Visit report: grounds contractor, road banks and flood dykes

The customer mows steep grass with his own crews and repairs the machines in his own depots. Men now work these banks on foot with hand machines, and he wants them off the slope. He needs a remote-controlled tracked slope mower. We plan for 600 machines a year.

What he asks for:
- Cutting width 550 mm. Cutting height set from the transmitter, from 30 mm or lower to at least 130 mm.
- Banks up to 45°, driven up, down and across. It must stand still there with the power off.
- At least 2.5 km/h, also straight up such a bank.
- Four hours' work a shift, far from any mains supply.
- Through a 1.0 m gate. No longer than 1,100 mm, for his van floor. No higher than 600 mm at any cutting height, for low branches and the van's shelf.
- No more than 150 kg, because the dykes are soft and the machine goes up ramps.
- It will be driven into posts and trees. The nose must take a head-on push of 2,000 N at its middle without lasting damage.
- On a stop command, or when the radio link is lost, the tracks stop and the cutter is at rest within 5 s.
- 24 V electrics, to suit the depots' chargers.
- Wet grass, soil, flying stones, and a hose at the end of the day.
- His fitters have hand tools only. Blades, wheels and drives must come off with those, and a bent or worn part must be replaceable by itself.

The crew stands beside the bank with the transmitter and must be able to lay it on the machine between jobs.

---

**What a 45° bank asks**

I aim for 130 kg, which is 1,275 N. Straight up a 45° bank, 902 N pulls the machine back. With a seventh of the 902 N normal load for rolling, the tracks must push 1,031 N. A sprocket that moves the belt 660 mm per turn has a 105 mm pitch radius, so each needs 1,031 × 0.105 / 2 = 54 N m.

Across the bank, the centre of mass must stay below 365 mm, half the distance between the track centres. Little but covers and the upper part of the engine stands that high. Uphill is the harder case, because the rear wheels are the tipping edge.

**Power for four hours**

Batteries alone lose. A cutter drawing 3 kW for four hours needs 12 kWh, or about 80 kg of lithium cells at 150 Wh/kg. That leaves too little of the 150 kg for the machine. I take a 4.4 kW petrol engine that turns the cutter directly and drives a 28 V, 35 A alternator by belt. The 980 W feeds two electric track motors, and two 12 V, 12 Ah batteries in series cover the peaks. Climbing 45° at 2.6 km/h takes 1,031 N × 0.73 m/s = 750 W at the tracks and about 1 kW from the supply, so the batteries add a little; level work takes far less. At the cutter's 3,000 rpm the engine gives 13 N m × 314 rad/s = 4.1 kW. At full output the alternator takes about 1.4 kW of it, so the cutter then has about 2.7 kW.

**Fitting 550 mm between the tracks**

From the centreline, the blade circle takes 275 mm. Then come a 6 mm gap, a 3 mm skirt, 4 mm of play and a 4 mm side wall, which ends at 292. The 120 mm track runs from 305 to 425, and the axle bolts end at 433. The machine is 867 mm wide.

A low, oval track would put its drive beside the deck, where the motor, 113 mm long, would collide with it. I raise the sprocket to 263 mm, so the track becomes a wedge and the motor lies above the deck. A flat spur gearbox sits outside the wall, inside the track's loop.

**Track drive**

Each brushless motor gives 1.6 N m at 3,000 rpm. With 5:1 spur gears and 90% efficiency, an 8:1 planetary stage would give 57 N m, which carries only 130 × 57 / 54 = 137 kg up the bank. The full 150 kg asks 54 × 150 / 130 = 62 N m. I take a 9:1 stage, which gives 65 N m at 67 rpm. At 660 mm per turn the speed is 2.6 km/h. The drivers' current limit holds the peak at 100 N m, so that on level ground the machine can't push harder than its bumper is made for. Down a 45° bank its weight adds to that, up to 2 × 100 / 0.105 + 902 = 2,807 N, and the bumper sees 120 × 2,807 / 2,000 = 168 MPa, still below yield. A spring-applied brake on the rotor is to hold the slope. It has to resist 902 × 0.105 / 2 / 45 = 1.1 N m. A hand release lets the fitter push the machine.

The bought rubber tracks have 31 links of 60 mm. Two idlers and a roller per side run between the track's horns on sealed 6003 bearings and fixed 15 mm axles. The end axles slide in slots, and M10 screws tension the track. There is no suspension; at this speed the rubber has to do.

**Frame**

The side walls are 4 mm S235, folded at the top. From x = 8 to 408 a 3 mm rail closes each one to a box, which carries the lift pivots and the bumper. A bulkhead ties the walls at the rear and a 32 mm tube at the front. Ribs and gussets take the track's load into the wall, and an inner brace stiffens the wall's rear against side load.

The bumper is 50 x 25 x 2 mm tube, bolted at 550 mm centres. At 2,000 N in the middle it sees 2,000 × 550 / 4 / 2,290 mm³ = 120 MPa, half of yield. It is bolted on, so a bent one is changed alone.

**Raising the cutter**

With the engine fixed to the frame, its belt would have to follow 130 mm of lift. I bolt the engine to the deck and raise both. A single actuator in the middle would need the engine's place, so two lie along the walls. They turn four bell cranks with 175 mm arms. A cross shaft joins the front pair, because the actuators have no position feedback. Tie rods pull the rear pair, and their nuts level the deck.

Deck, engine and alternator weigh an estimated 415 N. At the top the arms are level and the actuators' line passes 74 mm from the pivots, so each actuator pushes 415 × 175 / 74 / 2 = 491 N of its 1,000 N. A stroke of 68 mm covers cuts from 20 to 150 mm. Self-locking screws hold the height.

**Blades and stones**

A rigid bar passes every stump's shock to the crankshaft. I use two swinging blades of 4 mm wear steel on a 5 mm carrier. Each pulls about 0.14 kg × 0.22 m × 314² = 3 kN. A 16 mm spigot in a reamed hole takes that, not the screw. The blade tips are arcs about their pivots, so the 6 mm gap to the skirts holds however they swing.

Ribs and belt walls under the 3 mm deck sheet stiffen it and, with a guard as their floor, enclose the belt. A sprung flap closes the front. It opens only outward and rests on two welded stops. A low stump can meet it with the motors' peak push, 2 × 100 / 0.105 = 1,905 N. In 2 mm S235 that would be 1,905 × 541 / 4 / 590 mm³ = 437 MPa, far past yield. The flap is 3 mm S355, where it is 1,905 × 541 / 4 / 850 mm³ = 303 MPa, below the yield of 355.

**Stopping**

The stop button opens the coil circuit of the contactor and the relays. A watchdog drops the contactor, which also feeds the lift and the engine brake's solenoid, 0.2 s after the last good radio frame. Motors running downhill can still supply their drivers, so both paths also hold the drivers' enables low. A chopper takes the returned power. The cutter stores 2.3 kJ at 314 rad/s; stopping it in 2.4 s takes 2 × 2,300 / 314 / 2.4 = 6 N m. The flywheel brake gives 4 and engine drag must give the rest.

**Making 600 a year**

Laser cutting and a press brake suit frame, deck and covers: no press tools, and spare plates from the same files. The plates are welded in jigs and powder-coated. Pivot holes are reamed after welding. The 1,200 sprockets and 3,600 wheels are sand-cast iron with 2 to 3° draft, and only hubs, bores and wheel treads are machined. Pins and sleeves are turned and zinc-plated. Engine, motors, gearboxes, actuators, alternator and tracks are bought.

**Cables**

Batteries, drivers and control board sit in the rear box behind foam seals, glands and floor drains. The engine leads hang from a clip under the hood, with slack for the lift. Switches on the cover share one plug with a service loop.

**Assembly and service**

The frame is welded and coated first. Wheels, drives, lift and tracks follow, then the hood. The complete deck, with engine and cutter, is raised from below and hung on four clipped pins. The box is filled and closed, and the bumper goes on. In the depot the deck comes out the same way, with the frame hoisted off it. The batteries slide out over the box's low lip.

**Check against the brief**

- Cut 550 mm: met. Height 20 to 150 mm: met.
- 45° bank: missed at high cuts. Facing uphill I estimate tipping at 51° with a 30 mm cut, 47° at 95 mm and 45° at 150 mm. The mass centre is still a guess, so the 2° in hand at 95 mm may not be there, and as drawn the steepest banks are for low cuts only. The rear idlers must sit farther back, on longer beams and tracks; how far follows from the weighed mass centre, with margin at 150 mm too. That adds weight for the drive to pull. Tipping, the treads' grip and the engine's oil supply at 45° are all to be tested.
- Standing without power: to be tested. The brakes' torque isn't specified yet: at 150 kg each must hold 1,041 × 0.105 / 2 / 45 = 1.2 N m, and more to stop moving tracks within 5 s.
- 2.5 km/h uphill: 2.6 km/h by calculation, at 54 of 65 N m, or at 62 if the changes named here bring the machine to 150 kg. With so little in hand, it is to be tested.
- Four hours: to be tested; the engine's small tank must be refilled on the way.
- 1.0 m gate: met, 867 mm.
- Length: met, 949 mm over knobs and bolt heads, about 980 mm with the flap swung out.
- Height: met, 503 mm with the deck fully raised.
- Mass: 130 kg by estimate, 20 kg inside the limit, out of which the changes named here must still come; to be weighed.
- 2,000 N on the nose: met, 120 MPa in the bumper against a yield of 235.
- Tracks and cutter stopped within 5 s: 2.4 s estimated for the cutter on the flywheel brake, to be tested. Behind the clutch asked for below, the blades need its own brake, with over 2 × 2,300 / 314 / 4.8 = 3.1 N m, as the watchdog takes 0.2 s.
- 24 V: met, but there is no charging socket; a charger is clipped to the batteries under the cover.
- Water, dirt and flying stones: to be tested.
- Hand tools: met for blades, wheels and drives, which are held by M5 to M12 screws and nuts. To reach the belt, the cutter must come off before the guard.
- Each bent part replaceable by itself: missed for parts welded into frame, deck or lift, such as walls, track beams, skirts and front cranks. The beams must be bolted on, at some cost in weight, with no bolt standing out inside the walls, where the deck passes 4 mm away. Deck shell and joined cranks each come off whole, as mower spares usually do. I ask the buyer: may a bent wall, skirt or crank mean a new frame, shell or crank set?
- Transmitter laid on the machine: met on level ground, on the hood's flat top; nothing holds it there, so a strap or rim must be added for slopes.

Weak spots: the tracks run outside the cut and press down unmown grass; a trial must show whether the next pass still cuts it. There is no clutch, so the cutter turns whenever the engine runs. An electric clutch-brake must go between crankshaft and blades, engaged only from the transmitter and braking when its current is cut; its room, weight and current are to be worked out. A low stump passes under the bumper and meets the flap. The flap bears the motors' push on level ground. Down a 45° bank the machine's weight adds to it, and 303 × 2,807 / 1,905 = 446 MPa is past the flap's yield. Such a push may bend it, as may a hit at speed, and it then needs changing. This stays open: the flap must get thicker or a deeper fold, with over 2,807 × 541 / 4 / 355 = 1,070 mm³.

The model below doesn't have the longer tracks, the bolted beams, the stiffer flap, the clutch or the transmitter's strap or rim yet. Release waits for three steps:

1. Draw the longer tracks, the stiffer flap, the clutch and the transmitter's strap or rim, specify the track brakes, and redo the mass, tipping, climbing and stopping sums.
2. Draw the bolted beams and get the buyer's answer.
3. Build one, weigh it, correct the rear idlers' place from its mass centre, and do the tests named above.

design.py (build123d, millimetres) builds the pieces and their assembly, and ends with product, the parts list, where each made piece names the folder of its shop programs. Its other words: bodies: what moves as one, the first standing still; joins: how the copies of a body hold; joints: a tree, each at 0 in the pose drawn; stops: copies that meet at the end of a range; loops: pins that close a linkage; couples: gears, screws, belts and cables; springs: their two ends; cables: drawn only; order: each copy with the way it comes from, and how far; show: about six seconds of the product at work; yearly: how many are made in a year; spec: the ratings, loads, sizes and flows of such a product; drives: what moves each axis; tools: tool points with their payload. Part 1 of 4:

FILE: design.py
"""Radio-controlled tracked slope mower, 550 mm cut. x forward, y left, z up."""

from functools import cache
from math import acos, asin, atan2, cos, degrees, hypot, radians, sin, sqrt, tan

from build123d import *


SIDES = (-1, 1)  # right, left
ON = (Align.CENTER, Align.CENTER, Align.MIN)
UNDER = (Align.CENTER, Align.CENTER, Align.MAX)
CLEAR = {3: 3.4, 4: 4.5, 5: 5.5, 6: 6.6, 8: 9, 10: 11}  # clearance holes by thread
PITCH = {3: 0.5, 4: 0.7, 5: 0.8, 6: 1, 8: 1.25, 10: 1.5, 12: 1.75}
LEAD_IN, BREAK, TIP, SEAM = 0.5, 0.3, 2.5, 0.8  # chamfer, broken edge, a pin's length past its clip, the groove between two shells


def polar(r, angle, about=(0, 0)):
    return about[0] + r * cos(radians(angle)), about[1] + r * sin(radians(angle))


# ---- Frame
WALL_Y, WALL_T, WALL_TOP, WALL_BOTTOM = 292, 4, 330, 118
WALL_REAR, WALL_FRONT = -360, 408
WALL_IN = WALL_Y - WALL_T
RAIL_Y, RAIL_T, RAIL_BOTTOM, RAIL_REAR = 260, 3, 250, 8
RAIL_TOP = WALL_TOP - WALL_T
WALL_SHAPE = [(WALL_FRONT, 248, 4), (162, 230, 24), (162, 172, 24), (315, 140, 6), (315, WALL_BOTTOM, 4), (-285, WALL_BOTTOM, 10), (WALL_REAR, 235, 20)]
FLANGE_HOLE_Y, SPARE_HOLE_X, SPARE_HOLE_D, DRAIN, DRAIN_D = 272, 381, 6, (278, 128), 7
CAP_T = 8
TUBE_AT, TUBE_D, TUBE_WALL = (380, 300), 32, 2
BUMPER_W, BUMPER_H, BUMPER_WALL, BUMPER_CORNER, BUMPER_Z = 25, 50, 2, 3, 292
BUMPER_KNEE, BUMPER_SWEEP, BUMPER_R, BUMPER_LEG, BUMPER_CAP_T = 358, 28, 100, 76, 2
BUMPER_BOLT_Y, BUMPER_SLEEVE_D = 275, 12

# ---- Track units
TRACK_Y, TRACK_W, TRACK_T, TREAD_H, LINKS = 365, 120, 12, 8, 31  # links of 60 pitch
CORD = TRACK_T / 2  # the steel cords lie this far outside the running face
TREAD = [(-5, 12), (5, 12), (6, 29), (25, 55), (15, 58), (0, 40), (-15, 58), (-25, 55), (-6, 29)]
TREAD_STAGGER, PAD, POCKET = 15, (42, 22, 4), (35, 18, 10)
SIPES, SIPE = [19 + 8 * k for k in range(5)], (2, 1.5)  # grooves across the arms of each tread: places, width and depth
HORN, HORN_Y = (24, 19, 22), 23
SPROCKET_AT, TEETH, TOOTH_PHASE = (-173, 263), 11, 100
SPROCKET_R, TOOTH_R, TOOTH_ROOT, TOOTH_TIP, SPROCKET_W = 99, 108, 29, 17, 16
SPOKES, SPOKE_W, SPOKE_PHASE, WEB_T, WINDOW_R = 4, 34, 20, 10, (36, 70)
SPROCKET_HUB_D, SPROCKET_HUB = 52, (-22, 16)
OUTPUT_D, OUTPUT_KEY = 20, (6, 6, 32)  # key ISO 773
IDLER_X, IDLER_D, ROLLER_D = 298, 156, 140
RIM_W, RIM_T, WHEEL_WEB, HUB_D, HUB_W, DRAFT = 25, 10, 7, 52, 50, 3
TREAD_EDGE, SEAT_EDGE = 1.5, 0.8
BEARING, BEARING_SHOULDERS = (17, 35, 10), (22.8, 23.4)  # 6003-2RS
BEARING_SEAT, CIRCLIP = 34.98, (37, 1.5, 1.6)  # N7 seat; DIN 472 groove, ring and groove width
IDLER_Z, ROLLER_Z = TREAD_H + TRACK_T + IDLER_D / 2, TREAD_H + TRACK_T + ROLLER_D / 2
BEAM_X, BEAM_TOP, BEAM_T, BEAM_GAP, BEAM_HALF, BEAM_TOP_HALF = 10, 138, 4, 78, 345, 310
BEAM_OUT = BEAM_GAP / 2 + BEAM_T  # the jig welds the plates 0.2 wider apart and the axle bolts draw them in; drawn tight
BEAM_END_R = BEAM_TOP - 2 * BEAM_T - IDLER_Z
AXLE_D, AXLE_HOLE, AXLE_SLOT, AXLE_TAP, AXLE_EDGE = 14.98, 15.4, (236, 336), 24, 1
WHEEL_SLOT_W, ROLLER_SLOT, IDLER_SLOT = 30, 120, 192
SLEEVE_D, SLEEVE_L, SPACER_D, SPACER_BORE, SPACER_EDGE = 22, 18, 22, 15.25, 1
SPACER_L, SPACER_SPIGOT = (BEAM_GAP - HUB_W) / 2, (17.01, 8)  # m5 in the inner ring
DISTANCE_L, DISTANCE_BORE, DISTANCE_COLLAR = HUB_W - 2 * BEARING[2], SPACER_BORE, (34, 6)  # between the bearings
END_AXLE_L, MID_AXLE_L = 2 * (BEAM_OUT + SLEEVE_L) - 1, 2 * BEAM_OUT - 1
LUG_X, LUG_T, LUG_W, LUG_H, LUG_AXIS, TENSION_L = 229, 10, 26, 23, 11, 100
GUSSET_X, GUSSET_W, GUSSET_H, GUSSET_TOE, GUSSET_HOLLOW = 125, 104, 72, 5, (50, 17, 40)  # hollow, so that the sprocket's teeth pass 16 mm off
WALL_RIB_X, WALL_RIB_W, WALL_RIB_TOP, WALL_RIB_TAPER = -92, 26, 320, 60
BRACE_TOP, BRACE_LEAN, BRACE_L, BRACE_W, BRACE_HEAD = 300, 23, 190, 16, (42, 48, 30)  # the head widens above the raised deck

# ---- Track gearmotors
MOTOR_OFFSET, MOTOR_ANGLE, MOTOR_W, MOTOR_PCD = 74, 162, 76, 52
MOTOR_PILOT, PILOT_L, PILOT_PLAY = 28, 12, 0.02  # passes through the wall and centres the motor in its gearbox
O_RING, O_RING_AT, O_RING_GROOVE = (24, 2), 8, (24.6, 2.6)  # on the pilot
MOTOR_SOCKET = (24, 24, 20)
MOTOR_AT = polar(MOTOR_OFFSET, MOTOR_ANGLE, SPROCKET_AT)
MOTOR_SCREWS = [polar(MOTOR_PCD / 2, 45 + 90 * k) for k in range(4)]
HEAD_L, STATOR_L, BRAKE_L, PLANETARY, SPUR = 46, 52, 15, 9, 5  # ratios
GEARBOX_R, GEARBOX_LOBE, GEARBOX_L, GEARBOX_BOSS, GEARBOX_BOLT_R, GEARBOX_TAP = 70, 19, 33, 60, 56, 12.5  # the lobe lies 8 mm inside the track's loop
GEARS = (15, 28.5)  # the faces of the spur wheel
GEARBOX_BOLTS = [polar(GEARBOX_BOLT_R, MOTOR_ANGLE + 60 * k, SPROCKET_AT) for k in (1, 2, 3, 4)]

# ---- Lift
PIVOT_X, PIVOT_Z = (36, 320), 276  # rear, front
LEAN, LEVER_R, TIE_R, SHAFT_R, ARM_ANGLE, ARM_R = 99, 86, 59, 40, 221, 175
CRANK_Y, CRANK_T = 237, 6
CRANK_OUT = CRANK_Y + CRANK_T
CRANK_HUB_D, CRANK_HUB_Y, CRANK_HUB_L, BUSH_D, BUSH_L = 30, 230, 29.5, 18, 25
PIVOT_D, PIVOT_PLAY, PIVOT_HEAD, PIVOT_L, R_CLIP_D = 16, 0.06, (22, 3), 73, 2.5
R_CLIP_AT = WALL_Y - CRANK_HUB_Y + 5  # from under the pin's head
PIVOT_LAND = 16.05  # knurled under the head and pressed into the wall, so that the bush runs on the pin
SHAFT_D, PIN_D, PIN_HOLE, HANGER_HEAD = 16, 10, 10.3, (16, 3)
TIE_D, TIE_Y, TIE_BEND, TIE_L, TIE_END, TIE_THREAD = 8, 223, 12, 338, 33, 125
SWIVEL_D, SWIVEL_L, SWIVEL_STUB, RELIEF = 16, 27, 13, (6.2, 2)
SWIVEL_BORE, SWIVEL_JOURNAL, SWIVEL_FLOAT = 12, 11.96, 0.1  # a close fit in the crank, so that the swivel can't cock and bend the rod
SPRING_D, SPRING_WIRE, SPRING_L, SPRING_FREE = 13, 1.6, 36, 44
LEVER_PIN = polar(LEVER_R, LEAN, (PIVOT_X[1], PIVOT_Z))
SHAFT_AT = polar(SHAFT_R, LEAN, (PIVOT_X[1], PIVOT_Z))
TIE_PINS = [polar(TIE_R, LEAN, (x, PIVOT_Z)) for x in PIVOT_X]
HANGERS = [polar(ARM_R, ARM_ANGLE, (x, PIVOT_Z)) for x in PIVOT_X]
ANCHOR = (108, LEVER_PIN[1])
ANCHOR_Y, ANCHOR_T, ANCHOR_W = 276, 8, 28
ACTUATOR_Y, REAR_EYE, FRONT_EYE, EYE_D, PUSH_D = 257, 127, 286, 6, 20
EYE_PIN_D, EYE_HEAD = EYE_D - 0.05, (10, 2)
BRACKET_H, BRACKET_T, BRACKET_Y = 34, 3, ANCHOR_Y - 0.5
BRACKET_EYE = (REAR_EYE - ANCHOR[0], BRACKET_Y - ACTUATOR_Y)
ROD_END_D, ROD_END_FROM, ROD_END_L, ROD_END_BORE, ROD_END_SOCKET = 26, 278, 42, 18, PUSH_D + 0.25
JOINT_D, JOINT_HOLE, JOINT_BORE = 14, 14.25, 8.2  # sleeves that the M8 hinge bolts clamp
CUT, CUT_RANGE = 30, (20, 150)  # cutting height as drawn, lowest and highest
LIFT = [ARM_ANGLE - 180 + degrees(asin((HANGERS[0][1] + h - CUT - PIVOT_Z) / ARM_R)) for h in CUT_RANGE]
STROKE = [hypot(x - ANCHOR[0], z - ANCHOR[1]) - (LEVER_PIN[0] - ANCHOR[0]) for x, z in (polar(LEVER_R, LEAN - a, (PIVOT_X[1], PIVOT_Z)) for a in LIFT)]

# ---- Deck and cutter
DECK_TOP, DECK_T, DECK_REAR, DECK_FRONT, DECK_LIP = 125, 3, -300, 410, (42, 30)  # lips: rear, front
DECK_Y, DECK_NARROW, DECK_TAPER, SKIRT_BOTTOM = 284, 268, (-90, -30), 24  # taper
DECK_UNDER = DECK_TOP - DECK_T
DECK_LUG_Y, DECK_LUG_T, DECK_LUG_R, DECK_LUG_FOOT = 231, 5, 14, 44
LEVEL_TRAVEL = 24  # the rear lugs are slotted, so that the tie rods set the deck's pitch
RIB_X, RIB_BOTTOM, RIB_SNIPE, RIB_LEG, BELT_WALL_Y = (-247, 172), 65, 6, (46, 40), 61  # ribs under the deck, by their inner faces
FLAP_T, FLAP_H, FLAP_HALF, FLAP_BOLT_Y, FLAP_BOLT_Z, STRIP_T, STRIP_H, STRIP_CORNER = 4, 89, 262, 248, 100, 4, 26, 3  # rear flap
FLAP_ROD_AT, FLAP_ROD_D, FLAP_ROD_CLIP, FLAP_ROD_TIP = (388, 103), 8, 2, 5
FLAP_CLIP_Y = DECK_Y + 1.5
FLAP_TUBE, FLAP_TUBE_Y = (12, 1.5), (20, DECK_Y - DECK_T - 0.5)  # one to each side of the spring
FRONT_FLAP, FLAP_FLANGE, FLAP_OPEN = (556, FLAP_ROD_AT[1] - FLAP_TUBE[0] / 2 - SKIRT_BOTTOM, 3), 32, 62.6
FLAP_STOP, FLAP_STOP_Z = (18, 30, 6), 46
COIL_WIRE, COIL_R, COIL_PITCH, COIL_TURNS, COIL_PRELOAD = 2.5, 7, 2.7, 12, 60  # the flap's spring
COIL_ENDS, COIL_FLAP_LEG = (130, 200), 32  # where the legs leave the coil, toward deck and flap
ENGINE_X, ENGINE_HOLE = 52, 80
ENGINE_FEET = [polar(203 / 2, a) for a in (0, 110, 250)]  # 203 mm bolt circle
CRANKSHAFT_D, CRANK_KEY = 25, (8, 7, 56)  # key ISO 773
ALTERNATOR_AT, ALTERNATOR_D, ALTERNATOR_KEY, BELT_TRAVEL = (-176, -14), 15, (5, 5, 16), 24
ALTERNATOR_EARS, ALTERNATOR_H = [(0, -64), (0, 92)], 96
PULLEY_TOP, PULLEY_W, PULLEY_D = 112, 22, (94, 60)  # engine, alternator
V_TOP, V_ANGLE, V_DEPTH, BELT_H = 9.7, 36, 10, 8  # XPZ section
GUARD_T, GUARD_H, GUARD_GAP, GUARD_BOLTS = 2, 27, 1, [(-222, 81), (147, 81)]
CUT_D, BLADE_PIVOT, BLADE_W, BLADE_T, BLADE_BEVEL, BLADE_EDGE = 550, 190, 50, 4, 25, 58  # blade form
CARRIER_W, CARRIER_T, CARRIER_Z = 70, 5, CUT + BLADE_T + 1
BLADE_L = CUT_D / 2 - BLADE_PIVOT
BLADE_BUSH_D, BLADE_BUSH_BORE, BLADE_BUSH_HEAD, BLADE_SINK = 22, 10.2, (32, 3), 22.4  # countersunk for ISO 10642 M10
CARRIER_BORE, BLADE_SPIGOT = 16, (15.95, 4.5)  # the spigot, not the screw, takes the blade's pull of 3 kN
ADAPTER_D, ADAPTER_FLANGE, ADAPTER_BOLT_R = 40, (78, 10), 29
ADAPTER_L = PULLEY_TOP - PULLEY_W - CARRIER_Z - CARRIER_T

# ---- Rear box and hood
BULKHEAD_X, BULKHEAD_T, BULKHEAD_FLANGE = -352, 3, 34
BOX_FRONT = BULKHEAD_X - BULKHEAD_T
BOX_Y, BOX_T, BOX_BOTTOM, BOX_TOP, BOX_REAR, BOX_LIP = 241, 2, 210, 394, -487, 42
BOX_FLOOR = BOX_BOTTOM + BOX_T
COVER_Y = BOX_Y + 1
SEAL_T, SEAL_GAP, SEAL_W, GASKET_X = 3, 2, 6, (-385, -359)  # the cover squeezes its foam by a third
BOX_RIM = BOX_TOP - SEAL_GAP
BOX_DRAINS, BOX_DRAIN_D = [(-366, -222), (-366, 222)], 6
SLOPE_TOP, SLOPE = -400, 31
SIDE_HOLES, SIDE_HOLE_Z = (-470, -436, -402), 326
KNOB_X, KNOB_Y, KNOB_Z, LIP_CUT = -373, 220, 236, (205, 10)
PANEL_DOWN, PANEL_HOLE, GAUGE_HOLE = 50, 22.5, 38.5  # IEC 60947 panel holes
MAIN_Y, STOP_Y, GAUGE_Y, START_Y = -186, -136, -84, -28
GLANDS = {12: (15, 22, 17), 20: (24, 28, 26), 32: (36, 36, 41)}  # IEC 62444 by thread: flats, length, lock nut's flats
GLAND_THREAD, GLAND_NUT_T, GLAND_PITCH = 10, 5, 1.5
GLANDS_AT = {12: [(-180, 351), (180, 351), (-146, 352)], 20: [(-216, 357), (216, 357)], 32: [(-62, 350)]}  # actuators and receiver; motors; engine and chopper
GLAND_WAYS = {12: (4, [(0, 0)]), 20: (13, [(0, 0)]), 32: (6, [polar(7.5, 60 * k) for k in range(6)])}  # cable size and places in the insert
BATTERY, BATTERY_X, BATTERY_Y, TERMINAL = (98, 151, 95), -412, 79, (8, 57)
STRAP_X, STRAP_W, STRAP_T, STRAP_BOLT_Y, NEST_T = -438, 26, 2, 178, 3
NEST_PLAY = 1.4  # the cases come up to 1 mm over their size
FOAM_T, FOAM_GAP = 6, 4  # the strap squeezes its pad by a third
DRIVER, DRIVER_AT, DRIVER_SCREW = (66, 96, 34), (200, 280), 55
BOARD, BOARD_AT, BOARD_HOLES, STANDOFF_L = (150, 62, 1.6), (88, 350), (70, 26), 12
CONTACTOR_AT, FUSE_AT, RECEIVER_AT, UNIT_SCREW = (-16, 344), (-108, 344), (-140, 300), 24  # the receiver sits outside the steel box
CHOPPER, CHOPPER_AT, CHOPPER_SCREW = (44, 220, 30), (30, 290), 117  # outside the box, where its heat gets away
HOOD_TOP, HOOD_T, HOOD_Y, HOOD_FRONT, HOOD_LIP, HOOD_CORNER = 392, 2, 286, -118, 17, 70
NOTCH_X, NOTCH_Y, HOOD_HOLES = -198, 130, (-236, 48)
LEG_W, FOOT_BOLT_X, HOOD_BOLT, HOOD_FLANGE = 22, -103, (180, 374), 18
PLATE_AT, PLATE, PLATE_RIVETS, RIVET = (-175, 219), (75, 82, 1), [(7, -36), (7, 36)], (3, 5.2, 1.8)  # rating plate
RIVET_HOLE = 3.2
CHOKE_AT, CHOKE_T, CHOKE_D = (-308, -268), 5, 8
CHOKE_HORN, CHOKE_FINGER, CHOKE_SWING = (36, 20), (36, -56), (-34, 15)  # the knob stays over 30 mm from the treads
HOOD_UNDER = HOOD_TOP - HOOD_T
CHOKE_TOP = HOOD_UNDER - 1.6
CHOKE_FROM, CHOKE_STRAIGHT, CHOKE_RISE, CHOKE_BEND, CHOKE_LEG, KNOB_THREAD = 14, 30, 10, 16, 54, 16
WIRE_AT, WIRE_HOLE = polar(25, CHOKE_HORN[1]), 2.5  # 20 mm of pull on the choke's wire
CABLE_STOP_AT, CABLE_STOP_T = (-285, -205, 381), 6
HARNESS_CLIP, P_CLIP_BORE, P_CLIP_T, P_CLIP_W = (-235, -112, 361), 16, 2, 13  # holds the engine's leads beside the raised alternator
THROTTLE_CLIP, CHOKE_CLIP, WALL_CLIP, CLIP_BORE = (-250, 228), (-305, 20), (-60, 268), 7
CLIP_REACH = CLIP_BORE / 2 + 3
TRANSMITTER_AT = (-190, -218)

HEXAGON = {5: (8, 3.5, 4.7, 6.2), 6: (10, 4, 5.2, 7), 8: (13, 5.3, 6.8, 9.2), 10: (16, 6.4, 8.4, 11.4), 12: (18, 7.5, 10.8, 14.4)}  # flats, head, nut, lock nut
WASHER = {5: (5.3, 10, 1), 6: (6.4, 12, 1.6), 8: (8.4, 16, 1.6), 10: (10.5, 20, 2), 16: (17, 30, 3)}
WIDE_WASHER = {8: (8.4, 24, 2), 10: (10.5, 30, 2.5), 12: (13, 30, 3)}
E_CLIP = {4: (9, 0.7), 8: (16, 1)}  # by groove: outside, thickness
CLINCH = {4: (5.4, 7.9, 2), 6: (8.75, 11, 4)}  # hole, body, height


# ======== Sketches that many pieces share

def outline(*corners):
    """A polygon; a third number rounds that corner."""
    clockwise = sum(a[0] * b[1] - a[1] * b[0] for a, b in zip(corners, corners[1:] + corners[:1])) < 0
    with BuildSketch() as sketch:
        Polygon(*[c[:2] for c in corners[:: -1 if clockwise else 1]], align=None)
        for x, y, *radius in corners:
            if radius:
                fillet(sketch.vertices().sort_by_distance((x, y, 0))[0], radius[0])
    return sketch.sketch


def both_sides(*corners):
    """The corners of one half, followed by their images across the first axis."""
    return [*corners, *[(x, -y, *r) for x, y, *r in reversed(corners)]]


def folded(points, t):
    """The section of a sheet along points, its middle line; the inside radius is one thickness."""
    with BuildSketch() as sketch:
        with BuildLine():
            FilletPolyline(*points, radius=1.5 * t)
        trace(line_width=t)
    return sketch.sketch


def runs(circles):
    """For a band round circles (x, y, r) in anticlockwise order: the outward direction of each straight run."""
    pairs = zip(circles, circles[1:] + circles[:1])
    return [degrees(atan2(by - ay, bx - ax) - acos((ar - br) / hypot(bx - ax, by - ay))) for (ax, ay, ar), (bx, by, br) in pairs]


def wrapped(*circles, grow=0):
    """The area inside a taut band round circles."""
    out = runs(circles)
    with BuildSketch() as sketch:
        with BuildLine():
            for k, (x, y, r) in enumerate(circles):
                *there, next_r = circles[(k + 1) % len(circles)]
                CenterArc((x, y), r + grow, out[k - 1], (out[k] - out[k - 1]) % 360)
                Line(polar(r + grow, out[k], (x, y)), polar(next_r + grow, out[k], there))
        make_face()
    return sketch.sketch


def keyed_bore(d, key):
    """A bore with its ISO 773 keyway toward +x."""
    with BuildSketch() as sketch:
        Circle(d / 2)
        Rectangle(keyway_depth(d, key), key[0], align=(Align.MIN, Align.CENTER))
    return sketch.sketch


def keyway_depth(d, key):
    return d / 2 + key[1] / 2 - 0.2


def at_x(x):
    return Plane.YZ.offset(x)


def at_y(y):
    """Sketch coordinates are x and z; the normal points to the right (-y)."""
    return Plane.XZ.offset(-y)


def at_z(z):
    return Plane.XY.offset(z)


def seam(plane, section):
    """The groove round a section, where two shells meet."""
    with BuildPart() as groove:
        with BuildSketch(plane):
            add(section)
            offset(amount=-SEAM, mode=Mode.SUBTRACT)
        extrude(amount=SEAM)
    return groove.part


def ends(part):
    """The edges of a piece's lowest and highest faces."""
    groups = part.edges().group_by(Axis.Z)
    return groups[0] + groups[-1]


# ======== Frame: one MIG weldment

def make_wall(side):
    bend_z = WALL_TOP - 2 * WALL_T
    mid_y, mid_z = side * (WALL_Y - WALL_T / 2), WALL_TOP - WALL_T / 2
    with BuildPart() as wall:
        with BuildSketch(at_y(mid_y)):
            add(outline((WALL_REAR, bend_z), (WALL_FRONT, bend_z), *WALL_SHAPE))
            with Locations(*[(x, PIVOT_Z) for x in PIVOT_X]):
                Circle(PIVOT_D / 2, mode=Mode.SUBTRACT)
            with Locations(SPROCKET_AT):
                Circle(GEARBOX_BOSS / 2 + 1, mode=Mode.SUBTRACT)
            with Locations(*GEARBOX_BOLTS):
                Circle(CLEAR[8] / 2, mode=Mode.SUBTRACT)
            with Locations(MOTOR_AT):
                Circle(MOTOR_PILOT / 2 + 0.2, mode=Mode.SUBTRACT)
                with Locations(*MOTOR_SCREWS):
                    Circle(CLEAR[5] / 2, mode=Mode.SUBTRACT)
            with Locations(DRAIN):
                Circle(DRAIN_D / 2, mode=Mode.SUBTRACT)
        extrude(amount=WALL_T / 2, both=True)
        flange = folded([(mid_y, bend_z - 1), (mid_y, mid_z), (side * RAIL_Y, mid_z)], WALL_T)
        extrude(at_x(WALL_REAR) * flange, WALL_FRONT - WALL_REAR, dir=(1, 0, 0))
        with Locations((SPARE_HOLE_X, side * FLANGE_HOLE_Y, WALL_TOP)):
            Hole(SPARE_HOLE_D / 2, WALL_T)
        with Locations((FOOT_BOLT_X, side * FLANGE_HOLE_Y, WALL_TOP)):
            Hole(CLEAR[6] / 2, WALL_T)
    return wall.part


def make_rail(side):
    """Closes the front half of a wall to a box section."""
    mid_y, mid_z = side * (RAIL_Y + RAIL_T / 2), RAIL_BOTTOM + RAIL_T / 2
    with BuildPart() as rail:
        section = folded([(mid_y, RAIL_TOP), (mid_y, mid_z), (side * WALL_IN, mid_z)], RAIL_T)
        extrude(at_x(RAIL_REAR) * section, WALL_FRONT - RAIL_REAR, dir=(1, 0, 0))
        with BuildSketch(at_y(mid_y)):
            with Locations(*[(x, PIVOT_Z) for x in PIVOT_X]):
                Circle(PIVOT_D / 2)
            with Locations(TUBE_AT):
                Circle(4)  # vents the cross tube
        extrude(amount=RAIL_T, both=True, mode=Mode.SUBTRACT)
    return rail.part


def make_rail_cap():
    low, high = RAIL_BOTTOM + RAIL_T - BUMPER_Z, RAIL_TOP - BUMPER_Z
    inner, outer = RAIL_Y + RAIL_T - BUMPER_BOLT_Y, WALL_IN - BUMPER_BOLT_Y
    with BuildPart() as cap:
        extrude(outline((inner, low, 4), (outer, low), (outer, high, 5), (inner, high)), CAP_T / 2, both=True)
        Hole(8 / 2)  # M8
    return cap.part


def make_cross_tube():
    with BuildPart() as tube:
        Cylinder(TUBE_D / 2, 2 * RAIL_Y)
        Hole(TUBE_D / 2 - TUBE_WALL)
    return tube.part


def axle_plate(top):
    """The plate that carries a track's three axles, about the middle of the beam."""
    with BuildSketch() as plate:
        with Locations((0, IDLER_Z)):
            SlotOverall(2 * BEAM_HALF, 2 * BEAM_END_R)
            Rectangle(2 * BEAM_TOP_HALF, top - IDLER_Z, align=(Align.CENTER, Align.MIN))
        with Locations(*[(end * sum(AXLE_SLOT) / 2, IDLER_Z) for end in SIDES]):
            SlotOverall(AXLE_SLOT[1] - AXLE_SLOT[0], AXLE_HOLE, mode=Mode.SUBTRACT)
        with Locations((0, ROLLER_Z)):
            Circle(AXLE_HOLE / 2, mode=Mode.SUBTRACT)
    return plate.sketch


def make_beam():
    """y = 0 is the track's middle; the outer plate lies at -y."""
    mid_y, mid_z, bend_z = BEAM_T / 2 - BEAM_OUT, BEAM_TOP - BEAM_T / 2, BEAM_TOP - 2 * BEAM_T
    with BuildPart() as beam:
        extrude(at_y(mid_y) * axle_plate(bend_z), BEAM_T / 2, both=True)
        section = folded([(mid_y, bend_z - 1), (mid_y, mid_z), (TRACK_Y - WALL_Y, mid_z)], BEAM_T)
        extrude(Plane.YZ * section, BEAM_TOP_HALF, both=True)
        with BuildSketch(at_z(BEAM_TOP)):
            RectangleRounded(ROLLER_SLOT, WHEEL_SLOT_W, 7)
            with Locations(*[(end * BEAM_TOP_HALF, 0) for end in SIDES]):
                RectangleRounded(2 * (BEAM_TOP_HALF - IDLER_SLOT), WHEEL_SLOT_W, 7)
        extrude(amount=-BEAM_T, mode=Mode.SUBTRACT)
    return beam.part


def make_inner_plate():
    with BuildPart() as plate:
        extrude(axle_plate(BEAM_TOP - BEAM_T), BEAM_T)
    return plate.part


def make_gusset():
    with BuildPart() as gusset:
        extrude(outline((0, 0), (GUSSET_W, 0), (GUSSET_W, GUSSET_TOE), GUSSET_HOLLOW, (GUSSET_TOE, GUSSET_H), (0, GUSSET_H)), BEAM_T / 2, both=True)
    return gusset.part


def make_wall_rib():
    """Stands on the beam beside the gearbox and carries the track's moment up to the wall's flange."""
    high = WALL_RIB_TOP - BEAM_TOP
    with BuildPart() as rib:
        extrude(outline((0, 0), (WALL_RIB_W, 0), (WALL_RIB_W, high - WALL_RIB_TAPER, 40), (GUSSET_TOE, high), (0, high)), WALL_T / 2, both=True)
    return rib.part


def make_wall_brace():
    """Runs down the wall's inner face from the bulkhead to the beam's rear end, and carries the track's side load on a bank."""
    wide, deep, hollow = BRACE_HEAD
    with BuildPart() as brace:
        extrude(outline((0, 0), (wide, 0), (wide, -GUSSET_TOE), (BRACE_W, -deep, hollow), (BRACE_W, -BRACE_L, BRACE_W / 2), (0, -BRACE_L)), WALL_T / 2, both=True)
    return brace.part


def make_tension_lug():
    w, top = LUG_W / 2, LUG_H - LUG_AXIS
    with BuildPart() as lug:
        extrude(outline((-LUG_AXIS, -w), (top, -w, 5), (top, w, 5), (-LUG_AXIS, w)), LUG_T / 2, both=True)
        Hole(10 / 2)  # M10
    return lug.part


def upright_lug(height, foot, radius, hole, t, travel=0):
    """A round-topped lug; its hole is the origin. With travel, the hole is a slot."""
    w, top = (foot + travel) / 2, radius + travel / 2
    with BuildPart() as lug:
        with BuildSketch():
            SlotOverall(2 * top, 2 * radius)
            add(outline((-w, -height), (w, -height), (top, 0), (-top, 0)))
            SlotOverall(hole + travel, hole, mode=Mode.SUBTRACT)
        extrude(amount=t / 2, both=True)
    return lug.part


def make_anchor_lug():
    return upright_lug(ANCHOR[1] - WALL_TOP, ANCHOR_W, ANCHOR_W / 2, 8.3, ANCHOR_T)


def bulkhead_nuts():
    """y, z and thread of each clinch nut, and the side on which it sits: 1 ahead, -1 in the box."""
    return [
        *[(s * HOOD_BOLT[0], HOOD_BOLT[1], 6, -1) for s in SIDES],
        *[(s * DRIVER_AT[0], DRIVER_AT[1] + e * DRIVER_SCREW, 4, 1) for s in SIDES for e in SIDES],
        *[(y, z + e * UNIT_SCREW, 4, side) for (y, z), side in ((CONTACTOR_AT, 1), (FUSE_AT, 1), (RECEIVER_AT, -1)) for e in SIDES],
        *[(CHOPPER_AT[0] + s * CHOPPER_SCREW, CHOPPER_AT[1], 4, -1) for s in SIDES],
    ]


BOARD_POSTS = [(BOARD_AT[0] + a * BOARD_HOLES[0], BOARD_AT[1] + b * BOARD_HOLES[1]) for a in SIDES for b in SIDES]


def make_bulkhead():
    mid_x, mid_z, bend_z = BULKHEAD_X - BULKHEAD_T / 2, BOX_RIM - BULKHEAD_T / 2, BOX_RIM - 2 * BULKHEAD_T
    half = [(BOX_BOTTOM, WALL_IN - 12), (235, WALL_IN), (RAIL_TOP, WALL_IN, 5), (RAIL_TOP, BOX_Y), (bend_z, BOX_Y)]
    with BuildPart() as bulkhead:
        with BuildSketch(at_x(mid_x)):
            add(outline(*[(y, z, *r) for z, y, *r in both_sides(*half)]))
            for size, places in GLANDS_AT.items():
                with Locations(*places):
                    Circle(size / 2 + 0.25, mode=Mode.SUBTRACT)
            with Locations(*BOARD_POSTS):
                Circle(4.2 / 2, mode=Mode.SUBTRACT)
            for y, z, size, _ in bulkhead_nuts():
                with Locations((y, z)):
                    Circle(CLINCH[size][0] / 2, mode=Mode.SUBTRACT)
        extrude(amount=BULKHEAD_T / 2, both=True)
        flange = folded([(mid_x, bend_z - 1), (mid_x, mid_z), (BULKHEAD_X - BULKHEAD_FLANGE, mid_z)], BULKHEAD_T)
        extrude(Plane.XZ * flange, BOX_Y - BOX_T, both=True)
        with Locations(*[(KNOB_X, s * KNOB_Y, BOX_RIM) for s in SIDES]):
            Hole(CLINCH[6][0] / 2, BULKHEAD_T)
    return bulkhead.part


def cover_line(inward):
    """Front, knee and foot of the cover's section, so far inside its inner face."""
    knee = (SLOPE_TOP + inward * tan(radians(SLOPE / 2)), BOX_TOP - inward)
    rear = BOX_REAR + inward
    return (BULKHEAD_X, knee[1]), knee, (rear, knee[1] - (knee[0] - rear) * tan(radians(SLOPE)))


def make_tray():
    """Floor, sides and rear lip of the rear box. Two holes at the front and the corner reliefs at the rear drain it, uphill and downhill."""
    mid_y, mid_z, bend_z, corner_x = BOX_Y - BOX_T / 2, BOX_BOTTOM + BOX_T / 2, BOX_BOTTOM + 2 * BOX_T, BOX_REAR + 3 * BOX_T
    _, knee, foot = cover_line(SEAL_GAP)
    side_shape = outline((BOX_FRONT, bend_z), (BOX_FRONT, BOX_RIM), (*knee, 4), (*foot, 4), (foot[0], bend_z + 6), (corner_x, bend_z))
    with BuildPart() as tray:
        floor = folded([(-mid_y, bend_z + 1), (-mid_y, mid_z), (mid_y, mid_z), (mid_y, bend_z + 1)], BOX_T)
        extrude(at_x(corner_x) * floor, BOX_FRONT - corner_x, dir=(1, 0, 0))
        with BuildSketch(at_y(-mid_y), at_y(mid_y)):
            add(side_shape)
            with Locations(*[(x, SIDE_HOLE_Z) for x in SIDE_HOLES]):
                Circle(CLEAR[5] / 2, mode=Mode.SUBTRACT)
        extrude(amount=BOX_T / 2, both=True)
        lip = folded([(corner_x + 1, mid_z), (BOX_REAR + BOX_T / 2, mid_z), (BOX_REAR + BOX_T / 2, BOX_BOTTOM + BOX_LIP)], BOX_T)
        extrude(Plane.XZ * lip, BOX_Y - 3 * BOX_T, both=True)
        with Locations((BOX_REAR, 0, BOX_BOTTOM + LIP_CUT[1])):  # the batteries slide out over this
            Box(3 * BOX_T, 2 * LIP_CUT[0], BOX_LIP, align=ON, mode=Mode.SUBTRACT)
        with Locations(at_x(BOX_REAR + BOX_T)):
            with Locations(*[(s * KNOB_Y, KNOB_Z) for s in SIDES]):
                Hole(CLINCH[6][0] / 2, BOX_T)
        with Locations(*[(STRAP_X, s * STRAP_BOLT_Y, BOX_FLOOR) for s in SIDES]):
            Hole(CLEAR[6] / 2, BOX_T)
        with Locations(*[(x, y, BOX_FLOOR) for x, y in BOX_DRAINS]):
            Hole(BOX_DRAIN_D / 2, BOX_T)
    return tray.part


# ======== Covers and bumper

def panel(y, inward=0):
    """A place on the outer face of the cover's slope."""
    normal = Vector(-sin(radians(SLOPE)), 0, cos(radians(SLOPE)))
    down = Vector(-cos(radians(SLOPE)), 0, -sin(radians(SLOPE)))
    return Plane(Vector(SLOPE_TOP, y, BOX_TOP) + down * PANEL_DOWN + normal * (BOX_T - inward), x_dir=-down, z_dir=normal).location


def make_cover():
    line = cover_line(-BOX_T / 2)
    with BuildPart() as cover:
        extrude(Plane.XZ * folded([*line, (line[-1][0], BOX_BOTTOM)], BOX_T), COVER_Y, both=True)
        with Locations(*[(KNOB_X, s * KNOB_Y, BOX_TOP + BOX_T) for s in SIDES]):
            Hole(7.5 / 2, BOX_T)
        with Locations(at_x(BOX_REAR)):
            with Locations(*[(s * KNOB_Y, KNOB_Z) for s in SIDES]):
                Hole(7.5 / 2, BOX_T)
        with Locations(panel(MAIN_Y), panel(STOP_Y), panel(START_Y)):
            Hole(PANEL_HOLE / 2, 2 * BOX_T)
        with Locations(panel(GAUGE_Y)):
            Hole(GAUGE_HOLE / 2, 2 * BOX_T)
    return cover.part


GASKET_Y, GASKET_CORNER = COVER_Y - SEAL_W, 1


def make_gasket():
    """Sticks under the cover's front edge, and seals it and both knobs on the bulkhead's flange."""
    with BuildPart() as gasket:
        with BuildSketch():
            with Locations((sum(GASKET_X) / 2 - KNOB_X, 0)):
                RectangleRounded(GASKET_X[1] - GASKET_X[0], 2 * GASKET_Y, GASKET_CORNER)
            with Locations(*[(0, s * KNOB_Y) for s in SIDES]):
                Circle(CLEAR[6] / 2, mode=Mode.SUBTRACT)
        extrude(amount=SEAL_T)
    return gasket.part


def make_cover_seal():  # bought
    """A foam strip under each side edge of the cover."""
    line = cover_line(SEAL_T / 2)
    with BuildPart() as seal:
        extrude(Plane.XZ * folded([*line, (line[-1][0], BOX_BOTTOM + 10)], SEAL_T), SEAL_W / 2, both=True)
    return seal.part


HOOD_LIP_X = BULKHEAD_X + 2 * HOOD_T + HOOD_CORNER + 2  # where the side lips begin


def make_hood():
    h, bend = HOOD_T / 2, 2 * HOOD_T
    rear, edge, front, mid_z = BULKHEAD_X + bend, HOOD_Y - bend, HOOD_FRONT - bend, HOOD_TOP - h
    leg_y, lip_from = FLANGE_HOLE_Y - LEG_W / 2 - 2, NOTCH_Y + 50
    with BuildPart() as hood:
        with BuildSketch(at_z(HOOD_TOP)):
            add(outline(*both_sides((rear, edge, HOOD_CORNER), (front, edge), (front, NOTCH_Y, 45), (NOTCH_X, NOTCH_Y, 20))))
            with Locations(*[(HOOD_HOLES[0], s * HOOD_HOLES[1]) for s in SIDES]):
                Circle(3.5, mode=Mode.SUBTRACT)
            with Locations(CHOKE_AT):
                Circle(6.3 / 2, mode=Mode.SUBTRACT)
            with Locations(PLATE_AT):
                with Locations(*PLATE_RIVETS):
                    Circle(RIVET_HOLE / 2, mode=Mode.SUBTRACT)
        extrude(amount=-HOOD_T)
        for s in SIDES:
            lip = folded([(s * (edge - 1), mid_z), (s * (HOOD_Y - h), mid_z), (s * (HOOD_Y - h), HOOD_TOP - HOOD_LIP)], HOOD_T)
            extrude(at_x(HOOD_LIP_X) * lip, front - 2 - HOOD_LIP_X, dir=(1, 0, 0))
            brow = [(front - 1, mid_z), (HOOD_FRONT - h, mid_z)]
            extrude(at_y(s * lip_from) * folded([*brow, (HOOD_FRONT - h, HOOD_TOP - 12)], HOOD_T), leg_y - lip_from, dir=(0, s, 0))
            leg = folded([*brow, (HOOD_FRONT - h, WALL_TOP + h), (FOOT_BOLT_X + 11, WALL_TOP + h)], HOOD_T)
            extrude(at_y(s * leg_y) * leg, LEG_W, dir=(0, s, 0))
        fillet(hood.edges().filter_by(Axis.Z).group_by(Axis.X)[-1], 8)
        back = folded([(rear + 1, mid_z), (BULKHEAD_X + h, mid_z), (BULKHEAD_X + h, HOOD_BOLT[1] - 10)], HOOD_T)
        extrude(Plane.XZ * back, HOOD_BOLT[0] + 14, both=True)  # stiffens the hood and lies on the bulkhead
        with Locations((BULKHEAD_X, 0, HOOD_TOP - HOOD_FLANGE)):
            Box(3 * HOOD_T, 2 * (HOOD_BOLT[0] - 14), HOOD_FLANGE, align=UNDER, mode=Mode.SUBTRACT)
        with Locations(at_x(BULKHEAD_X + HOOD_T)):
            with Locations(*[(s * HOOD_BOLT[0], HOOD_BOLT[1]) for s in SIDES]):
                Hole(7 / 2, HOOD_T)
        with Locations(*[(FOOT_BOLT_X, s * FLANGE_HOLE_Y, WALL_TOP + HOOD_T) for s in SIDES]):
            Hole(7 / 2, HOOD_T)
    return hood.part


def make_rating_plate():
    with BuildPart() as plate:
        with BuildSketch():
            RectangleRounded(*PLATE[:2], 3)
            with Locations(*PLATE_RIVETS):
                Circle(RIVET_HOLE / 2, mode=Mode.SUBTRACT)
        extrude(amount=PLATE[2])
    return plate.part


def bumper_tip(side):
    x, y = polar(BUMPER_LEG, 90 + BUMPER_SWEEP, (0, BUMPER_KNEE))
    return Plane((x, side * y, 0), x_dir=(0, 0, 1), z_dir=(x, side * (y - BUMPER_KNEE), 0))


def make_bumper():
    with BuildPart() as bumper:
        with BuildLine() as path:
            FilletPolyline(bumper_tip(-1).origin, (0, -BUMPER_KNEE), (0, BUMPER_KNEE), bumper_tip(1).origin, radius=BUMPER_R)
        with BuildSketch(bumper_tip(-1)):
            RectangleRounded(BUMPER_H, BUMPER_W, BUMPER_CORNER)
            RectangleRounded(BUMPER_H - 2 * BUMPER_WALL, BUMPER_W - 2 * BUMPER_WALL, BUMPER_CORNER - BUMPER_WALL, mode=Mode.SUBTRACT)
        sweep(path=path.line)
        with Locations(at_x(BUMPER_W / 2)):
            with Locations(*[(s * BUMPER_BOLT_Y, 0) for s in SIDES]):
                CounterBoreHole(CLEAR[8] / 2, (BUMPER_SLEEVE_D + 0.5) / 2, BUMPER_W / 2, BUMPER_W)
    return bumper.part


def make_bumper_cap():
    with BuildPart() as cap:
        with BuildSketch():
            RectangleRounded(BUMPER_H - 1, BUMPER_W - 1, BUMPER_CORNER)
        extrude(amount=BUMPER_CAP_T)
    return cap.part


def sleeve(d, bore, length):
    with BuildPart() as piece:
        Cylinder(d / 2, length, align=ON)
        Hole(bore / 2)
        chamfer(ends(piece), BREAK)
    return piece.part


def make_bumper_sleeve():  # keeps the bolt from crushing the tube
    return sleeve(BUMPER_SLEEVE_D, JOINT_BORE, BUMPER_W - BUMPER_WALL)


def make_choke_plate():
    """Pivot at the origin; the rod is welded under the arm, and the wire hooks into the horn. Horn and finger meet the hood's lip as stops."""
    with BuildPart() as plate:
        with BuildSketch():
            add(wrapped((0, 0, 10), (0, -34, 7), (*polar(*CHOKE_FINGER), 7)))
            add(wrapped((0, 0, 10), (*polar(*CHOKE_HORN), 7)))
            Circle(6.3 / 2, mode=Mode.SUBTRACT)
            with Locations(WIRE_AT):
                Circle(WIRE_HOLE / 2, mode=Mode.SUBTRACT)
        extrude(amount=CHOKE_T)
    return plate.part


def make_cable_stop():
    """Welded under the hood and tapped M6: one takes the choke cable's adjuster, and one the harness clip."""
    return upright_lug(HOOD_UNDER - CABLE_STOP_AT[2], 22, 8, 6, CABLE_STOP_T)


def choke_tip():
    y, z = polar(CHOKE_LEG, 180 - CHOKE_RISE, (-CHOKE_STRAIGHT, 0))
    return Plane((0, y, z), x_dir=(1, 0, 0), z_dir=(0, y + CHOKE_STRAIGHT, z))


def make_choke_rod():
    with BuildPart() as rod:
        with BuildLine(Plane.YZ) as path:
            FilletPolyline((0, 0), (-CHOKE_STRAIGHT, 0), (choke_tip().origin.Y, choke_tip().origin.Z), radius=CHOKE_BEND)
        with BuildSketch(Plane.XZ):
            Circle(CHOKE_D / 2)
        sweep(path=path.line)
    return rod.part


def make_strap():
    h, y = STRAP_T / 2, BATTERY_Y + BATTERY[1] / 2 + 3
    half = [(STRAP_BOLT_Y + 11, h), (y, h), (y, BATTERY[2] + FOAM_GAP - NEST_T + h)]
    with BuildPart() as strap:
        extrude(Plane.YZ * folded([*half, *[(-y, z) for y, z in reversed(half)]], STRAP_T), STRAP_W / 2, both=True)
        with Locations(*[(0, s * STRAP_BOLT_Y) for s in SIDES]):
            Hole(CLEAR[6] / 2)
    return strap.part


def make_nest():
    """Lies on the box's floor round both batteries."""
    with BuildPart() as nest:
        with BuildSketch():
            RectangleRounded(BATTERY[0] + 13, 2 * STRAP_BOLT_Y + 24, 6)
            with Locations(*[(0, s * BATTERY_Y) for s in SIDES]):
                RectangleRounded(BATTERY[0] + NEST_PLAY, BATTERY[1] + NEST_PLAY, 2, mode=Mode.SUBTRACT)
            with Locations(*[(STRAP_X - BATTERY_X, s * STRAP_BOLT_Y) for s in SIDES]):
                Circle(CLEAR[6] / 2, mode=Mode.SUBTRACT)
        extrude(amount=NEST_T)
    return nest.part


def make_board():
    with BuildPart() as board:
        with BuildSketch():
            Rectangle(*BOARD[:2])
            with GridLocations(2 * BOARD_HOLES[0], 2 * BOARD_HOLES[1], 2, 2):
                Circle(3.2 / 2, mode=Mode.SUBTRACT)
        extrude(amount=BOARD[2])
    return board.part


# ======== Running gear

def wheel_section(d, stock=0):
    """Half section of a wheel as cast; stock is left on tread and hub faces."""
    slope, web, hub, rim = tan(radians(DRAFT)), WHEEL_WEB / 2, HUB_W / 2 + stock, RIM_W / 2
    inner = d / 2 - RIM_T
    tread = [(d / 2 + stock, rim)] if stock else [(d / 2 - TREAD_EDGE, rim), (d / 2, rim - TREAD_EDGE)]
    half = [(0, hub), (HUB_D / 2 - (hub - web) * slope, hub), (HUB_D / 2, web, 5), (inner, web, 3), (inner + (rim - web) * slope, rim, 1.5), *tread]
    crown = [(d / 2 + stock + rim * slope, 0)] if stock else []
    return outline(*half, *crown, *[(r, -z, *f) for r, z, *f in reversed(half)])


def wheel(d):
    with BuildPart() as piece:
        revolve(Plane.XZ * wheel_section(d), Axis.Z)
        Hole(BEARING_SEAT / 2)
        chamfer(ends(piece).filter_by(lambda e: e.radius < HUB_D / 2 - 4), SEAT_EDGE)
        with Locations(*[(0, 0, s * (HUB_W / 2 - BEARING[2] - CIRCLIP[2] / 2)) for s in SIDES]):
            Cylinder(CIRCLIP[0] / 2, CIRCLIP[2], mode=Mode.SUBTRACT)
    return piece.part


def make_idler():
    return wheel(IDLER_D)


def make_roller():
    return wheel(ROLLER_D)


def sprocket_casting(stock=0):
    """z = 0 is the track's middle and the parting; +z is outboard. Stock is left on the hub's faces."""
    slope, web, rim = tan(radians(DRAFT)), WEB_T / 2, SPROCKET_W / 2
    low, high, hub = SPROCKET_HUB[0] - stock, SPROCKET_HUB[1] + stock, SPROCKET_HUB_D / 2
    step = [(hub, web, 4), (WINDOW_R[1] + 8, web, 3), (WINDOW_R[1] + 11, rim, 2), (TOOTH_R + 5, rim)]
    section = outline((0, high), (hub - (high - web) * slope, high), *step, *[(r, -z, *f) for r, z, *f in reversed(step)], (hub + (low + web) * slope, low), (0, low))
    tooth = outline(*both_sides((SPROCKET_R - 4, TOOTH_ROOT / 2), (TOOTH_R - 0.4, TOOTH_TIP / 2, 3)))
    with BuildSketch() as teeth:
        Circle(SPROCKET_R)
        with PolarLocations(0, TEETH, TOOTH_PHASE):
            add(tooth)
    with BuildSketch() as windows:
        Circle(WINDOW_R[1])
        Circle(WINDOW_R[0], mode=Mode.SUBTRACT)
        with PolarLocations(WINDOW_R[1] / 2 + 5, SPOKES, SPOKE_PHASE):
            Rectangle(WINDOW_R[1], SPOKE_W, mode=Mode.SUBTRACT)
        fillet(windows.vertices(), 5)
    with BuildPart() as casting:
        extrude(teeth.sketch, 30, both=True, taper=2)
        revolve(Plane.XZ * section, Axis.Z, mode=Mode.INTERSECT)
        extrude(windows.sketch, rim, both=True, taper=-DRAFT, mode=Mode.SUBTRACT)
    return casting.part


def make_sprocket():
    with BuildPart() as sprocket:
        add(sprocket_casting())
        Hole(OUTPUT_D / 2)
        chamfer(ends(sprocket).filter_by(lambda e: e.radius < OUTPUT_D), LEAD_IN)
        extrude(keyed_bore(OUTPUT_D, OUTPUT_KEY), 30, both=True, mode=Mode.SUBTRACT)
    return sprocket.part


def axle(length):
    with BuildPart() as piece:
        Cylinder(AXLE_D / 2, length)
        chamfer(piece.edges().filter_by(GeomType.CIRCLE), AXLE_EDGE)
        with Locations(at_z(length / 2), Plane((0, 0, -length / 2), z_dir=(0, 0, -1))):
            Hole(8 / 2, AXLE_TAP)  # M8
            Hole(6.8 / 2, AXLE_TAP + 4)
    return piece.part


def make_end_axle():
    return axle(END_AXLE_L)


def make_mid_axle():
    return axle(MID_AXLE_L)


def make_axle_sleeve():
    return sleeve(SLEEVE_D, SPACER_BORE, SLEEVE_L)


def make_wheel_spacer():
    """Its spigot is pressed into the bearing, so that it goes in with the wheel."""
    with BuildPart() as spacer:
        Cylinder(SPACER_D / 2, SPACER_L, align=ON)
        Cylinder(SPACER_SPIGOT[0] / 2, SPACER_SPIGOT[1], align=UNDER)
        Hole(SPACER_BORE / 2)
        chamfer(spacer.edges().group_by(Axis.Z)[-1], SPACER_EDGE)
        chamfer(spacer.edges().group_by(Axis.Z)[0], BREAK)
    return spacer.part


def make_bearing_spacer():
    """Its collar keeps it on the wheel's axis until the axle is in."""
    with BuildPart() as spacer:
        Cylinder(SPACER_D / 2, DISTANCE_L)
        Cylinder(DISTANCE_COLLAR[0] / 2, DISTANCE_COLLAR[1])
        Hole(DISTANCE_BORE / 2)
        chamfer(ends(spacer), BREAK)
    return spacer.part


TRACK_WHEELS = ((*SPROCKET_AT, SPROCKET_R), (-IDLER_X, IDLER_Z, IDLER_D / 2), (IDLER_X, IDLER_Z, IDLER_D / 2))


def track_links(shift=0):
    """Places on the cord line, shift pitches past each sprocket pocket: x along the track, z outward."""
    out, legs = runs(TRACK_WHEELS), []
    for k, (x, z, r) in enumerate(TRACK_WHEELS):
        nx, nz, nr = TRACK_WHEELS[(k + 1) % 3]
        legs.append((radians((out[k] - out[k - 1]) % 360) * (r + CORD), sqrt((nx - x) ** 2 + (nz - z) ** 2 - (nr - r) ** 2)))
    loop = sum(map(sum, legs))
    first = radians((TOOTH_PHASE - out[-1]) % 360) * (SPROCKET_R + CORD)
    for n in range(LINKS):
        s, k = (first + (n + shift) * loop / LINKS) % loop, 0
        while s > sum(legs[k]):
            s, k = s - sum(legs[k]), k + 1
        *centre, r = TRACK_WHEELS[k]
        angle = out[k - 1] + degrees(min(s, legs[k][0]) / (r + CORD))
        x, z = polar(max(s - legs[k][0], 0), angle + 90, polar(r + CORD, angle, centre))
        yield Location((x, 0, z), (0, 90 - angle, 0))

def make_track():
    """Bought: rubber on steel cords, with Y treads, blind sprocket pockets and two rows of guide horns."""
    sink, links = 5, list(track_links())
    with BuildPart() as tread:
        with BuildSketch(at_z(CORD - sink)):
            with Locations(Location((TREAD_STAGGER, 0)), Location((-TREAD_STAGGER, 0), 180)):
                add(outline(*TREAD))
        extrude(amount=sink + TREAD_H + 1, taper=5)
        with Locations((0, 0, CORD - sink)):
            Box(*PAD[:2], sink + PAD[2], align=ON)
    with BuildPart() as horns:
        with BuildSketch(Plane((0, 0, -CORD + 1), x_dir=(1, 0, 0), z_dir=(0, 0, -1))):
            with Locations((0, HORN_Y), (0, -HORN_Y)):
                Rectangle(*HORN[:2])
        extrude(amount=HORN[2], taper=12)
    with BuildPart() as track:
        extrude(Plane.XZ * wrapped(*TRACK_WHEELS, grow=TRACK_T), TRACK_W / 2, both=True)
        with Locations(*links):
            add(tread.part)
        extrude(Plane.XZ * wrapped(*TRACK_WHEELS, grow=TRACK_T + TREAD_H), TRACK_W, both=True, mode=Mode.INTERSECT)
        with BuildSketch(*[at_y(s * y) for s in SIDES for y in SIPES]):
            add(wrapped(*TRACK_WHEELS, grow=TRACK_T + TREAD_H + 1))
            add(wrapped(*TRACK_WHEELS, grow=TRACK_T + TREAD_H - SIPE[1]), mode=Mode.SUBTRACT)
        extrude(amount=SIPE[0] / 2, both=True, mode=Mode.SUBTRACT)
        extrude(Plane.XZ * wrapped(*TRACK_WHEELS), TRACK_W, both=True, mode=Mode.SUBTRACT)
        with Locations(*track_links(0.5)):
            add(horns.part)
        with Locations(*[link * Location((0, 0, POCKET[2] - CORD)) for link in links]):
            Box(*POCKET[:2], POCKET[2] + 4, align=UNDER, mode=Mode.SUBTRACT)
    return track.part


# ======== Lift

def crank(top, holes):
    """A bell crank about its pivot: lever up, long arm down and back."""
    with BuildPart() as plate:
        with BuildSketch() as shape:
            add(wrapped((0, 0, 21), (*polar(top, LEAN), 13)))
            add(wrapped((0, 0, 21), (*polar(ARM_R, ARM_ANGLE), 14)))
            fillet(shape.vertices().sort_by_distance((*polar(24, (LEAN + ARM_ANGLE) / 2), 0))[0], 12)
            Circle(CRANK_HUB_D / 2 + 0.1, mode=Mode.SUBTRACT)
            with Locations(polar(ARM_R, ARM_ANGLE)):
                Circle(PIN_HOLE / 2, mode=Mode.SUBTRACT)
            for r, d in holes:
                with Locations(polar(r, LEAN)):
                    Circle(d / 2, mode=Mode.SUBTRACT)
        extrude(amount=CRANK_T / 2, both=True)
    return plate.part


def make_front_crank():
    return crank(LEVER_R, [(SHAFT_R, SHAFT_D + 0.2), (TIE_R, TIE_D + 0.3), (LEVER_R, 8.3)])


def make_rear_crank():
    return crank(TIE_R, [(TIE_R, SWIVEL_BORE)])


def make_crank_hub():
    return sleeve(CRANK_HUB_D, BUSH_D, CRANK_HUB_L)


def make_cross_shaft():
    with BuildPart() as shaft:
        Cylinder(SHAFT_D / 2, 2 * CRANK_OUT)
    return shaft.part


def pin(d, length, head):
    """A headed pin; like a screw, it points to -z from the face under its head."""
    with BuildPart() as piece:
        Cylinder(head[0] / 2, head[1], align=ON)
        Cylinder(d / 2, length, align=UNDER)
        chamfer(ends(piece), LEAD_IN)
    return piece.part


def clipped_pin(d, grip, head, groove):
    """A pin for a DIN 6799 clip, which sits grip under the head."""
    width = E_CLIP[groove][1] + 0.1
    with BuildPart() as piece:
        add(pin(d, grip + width + TIP, head))
        with Locations((0, 0, -grip)):
            Cylinder(d, width, align=UNDER, mode=Mode.SUBTRACT)
            Cylinder(groove / 2, width, align=UNDER)
    return piece.part


def make_pivot_pin():
    with BuildPart() as piece:
        add(pin(PIVOT_D - PIVOT_PLAY, PIVOT_L, PIVOT_HEAD))
        Cylinder(PIVOT_LAND / 2, WALL_T, align=UNDER)
        with Locations(Location((0, 0, -R_CLIP_AT), (0, 90, 0))):
            Hole((R_CLIP_D + 0.5) / 2)
    return piece.part


HANGER_GRIP, SWIVEL_GRIP = CRANK_OUT - DECK_LUG_Y + 1, CRANK_T + SWIVEL_FLOAT
REAR_PIN_GRIP, FRONT_PIN_GRIP = BRACKET_H + 0.4, ROD_END_D + 0.4
SWIVEL_HOLE = CRANK_Y - TIE_Y


def make_hanger_pin():
    return clipped_pin(PIN_D, HANGER_GRIP, HANGER_HEAD, 8)


def make_rear_eye_pin():
    return clipped_pin(EYE_PIN_D, REAR_PIN_GRIP, EYE_HEAD, 4)


def make_front_eye_pin():
    return clipped_pin(EYE_PIN_D, FRONT_PIN_GRIP, EYE_HEAD, 4)


def make_swivel():
    """From square bar, so that the washers on the tie rod lie flat. Its M8 nut seats on the journal and leaves it free in the crank."""
    with BuildPart() as swivel:
        Box(SWIVEL_D, SWIVEL_D, SWIVEL_L, align=ON)
        Cylinder(SWIVEL_JOURNAL / 2, SWIVEL_GRIP, align=UNDER)
        with Locations((0, 0, -SWIVEL_GRIP)):
            Cylinder(8 / 2, SWIVEL_STUB, align=UNDER)
            Cylinder(8, RELIEF[1], align=UNDER, mode=Mode.SUBTRACT)
            Cylinder(RELIEF[0] / 2, RELIEF[1], align=UNDER)
        chamfer(swivel.edges().group_by(Axis.Z)[0], 2 * LEAD_IN)
        with Locations(Location((0, 0, SWIVEL_HOLE), (0, 90, 0))):
            Hole((TIE_D + 0.5) / 2)
    return swivel.part


def make_tie_rod():
    """The origin is the corner; the long leg runs back, the short one along +z. Both ends are M8."""
    with BuildPart() as rod:
        with BuildLine(Plane.XZ) as path:
            FilletPolyline((-TIE_L, 0), (0, 0), (0, TIE_END), radius=TIE_BEND)
        with BuildSketch(at_x(-TIE_L)):
            Circle(TIE_D / 2)
        sweep(path=path.line)
    return rod.part


def make_tie_spring():
    return ring(SPRING_D - 2 * SPRING_WIRE, SPRING_D, SPRING_L)


def make_bracket():
    """The actuator's rear clevis. The origin is the anchor bolt, on the web's outer face; the flanges point to +y."""
    h, z = BRACKET_T / 2, (BRACKET_H - BRACKET_T) / 2
    reach = 40  # the flanges clear the gooseneck punch
    with BuildPart() as bracket:
        extrude(Plane.YZ * folded([(reach, -z), (h, -z), (h, z), (reach, z)], BRACKET_T), 40, both=True)
        extrude(outline((-20, 0), (31, 0), (31, reach, 6), (20, reach, 6), (-20, 13, 3)), BRACKET_H, both=True, mode=Mode.INTERSECT)
        with Locations(BRACKET_EYE):
            Hole((EYE_D + 0.3) / 2)
        with Locations((24, reach - 7)):
            Hole(2.5)
        with Locations(Plane.XZ):
            Hole(JOINT_HOLE / 2)
    return bracket.part


def make_rod_end():
    """Slips over the push tube; the origin is its mouth."""
    with BuildPart() as end:
        Cylinder(ROD_END_D / 2, ROD_END_L, align=ON)
        Cylinder(ROD_END_SOCKET / 2, ROD_END_BORE, align=ON, mode=Mode.SUBTRACT)
        chamfer(ends(end), LEAD_IN)
        with Locations(Location((0, 0, FRONT_EYE - ROD_END_FROM), (0, 90, 0))):
            Hole((EYE_D + 0.1) / 2)
        with Locations(Location((0, 0, LEVER_PIN[0] - ROD_END_FROM), (90, 0, 0))):
            Hole(JOINT_HOLE / 2)
    return end.part


ANCHOR_SLEEVE_L, LEVER_SLEEVE_L = BRACKET_T + 1, 2 * (ACTUATOR_Y - CRANK_OUT)


def make_anchor_sleeve():
    return sleeve(JOINT_D, JOINT_BORE, ANCHOR_SLEEVE_L)


def make_lever_sleeve():
    return sleeve(JOINT_D, JOINT_BORE, LEVER_SLEEVE_L)


# ======== Deck and cutter

def make_deck():
    h, bend = DECK_T / 2, 2 * DECK_T
    rear, front, mid_z = DECK_REAR + bend, DECK_FRONT - bend, DECK_TOP - h
    with BuildPart() as deck:
        with BuildSketch(at_z(DECK_TOP)):
            add(outline(*both_sides((rear, DECK_NARROW), (DECK_TAPER[0], DECK_NARROW), (DECK_TAPER[1], DECK_Y), (front, DECK_Y))))
            with Locations((ENGINE_X, 0)):
                Circle(ENGINE_HOLE / 2, mode=Mode.SUBTRACT)
                with Locations(*ENGINE_FEET):
                    Circle(CLEAR[8] / 2, mode=Mode.SUBTRACT)
            with Locations(ALTERNATOR_AT):
                SlotCenterToCenter(BELT_TRAVEL, 64, mode=Mode.SUBTRACT)
                with Locations(*ALTERNATOR_EARS):
                    SlotCenterToCenter(BELT_TRAVEL, CLEAR[8], mode=Mode.SUBTRACT)
        extrude(amount=-DECK_T)
        for start, x, half, lip in zip((rear + 1, front - 1), (DECK_REAR + h, DECK_FRONT - h), (DECK_NARROW, DECK_Y), DECK_LIP):
            extrude(Plane.XZ * folded([(start, mid_z), (x, mid_z), (x, DECK_TOP - lip)], DECK_T), half, both=True)
        with Locations(at_x(DECK_REAR + DECK_T)):
            with Locations(*[(s * FLAP_BOLT_Y, FLAP_BOLT_Z) for s in SIDES]):
                Hole(CLEAR[6] / 2, DECK_T)
    return deck.part
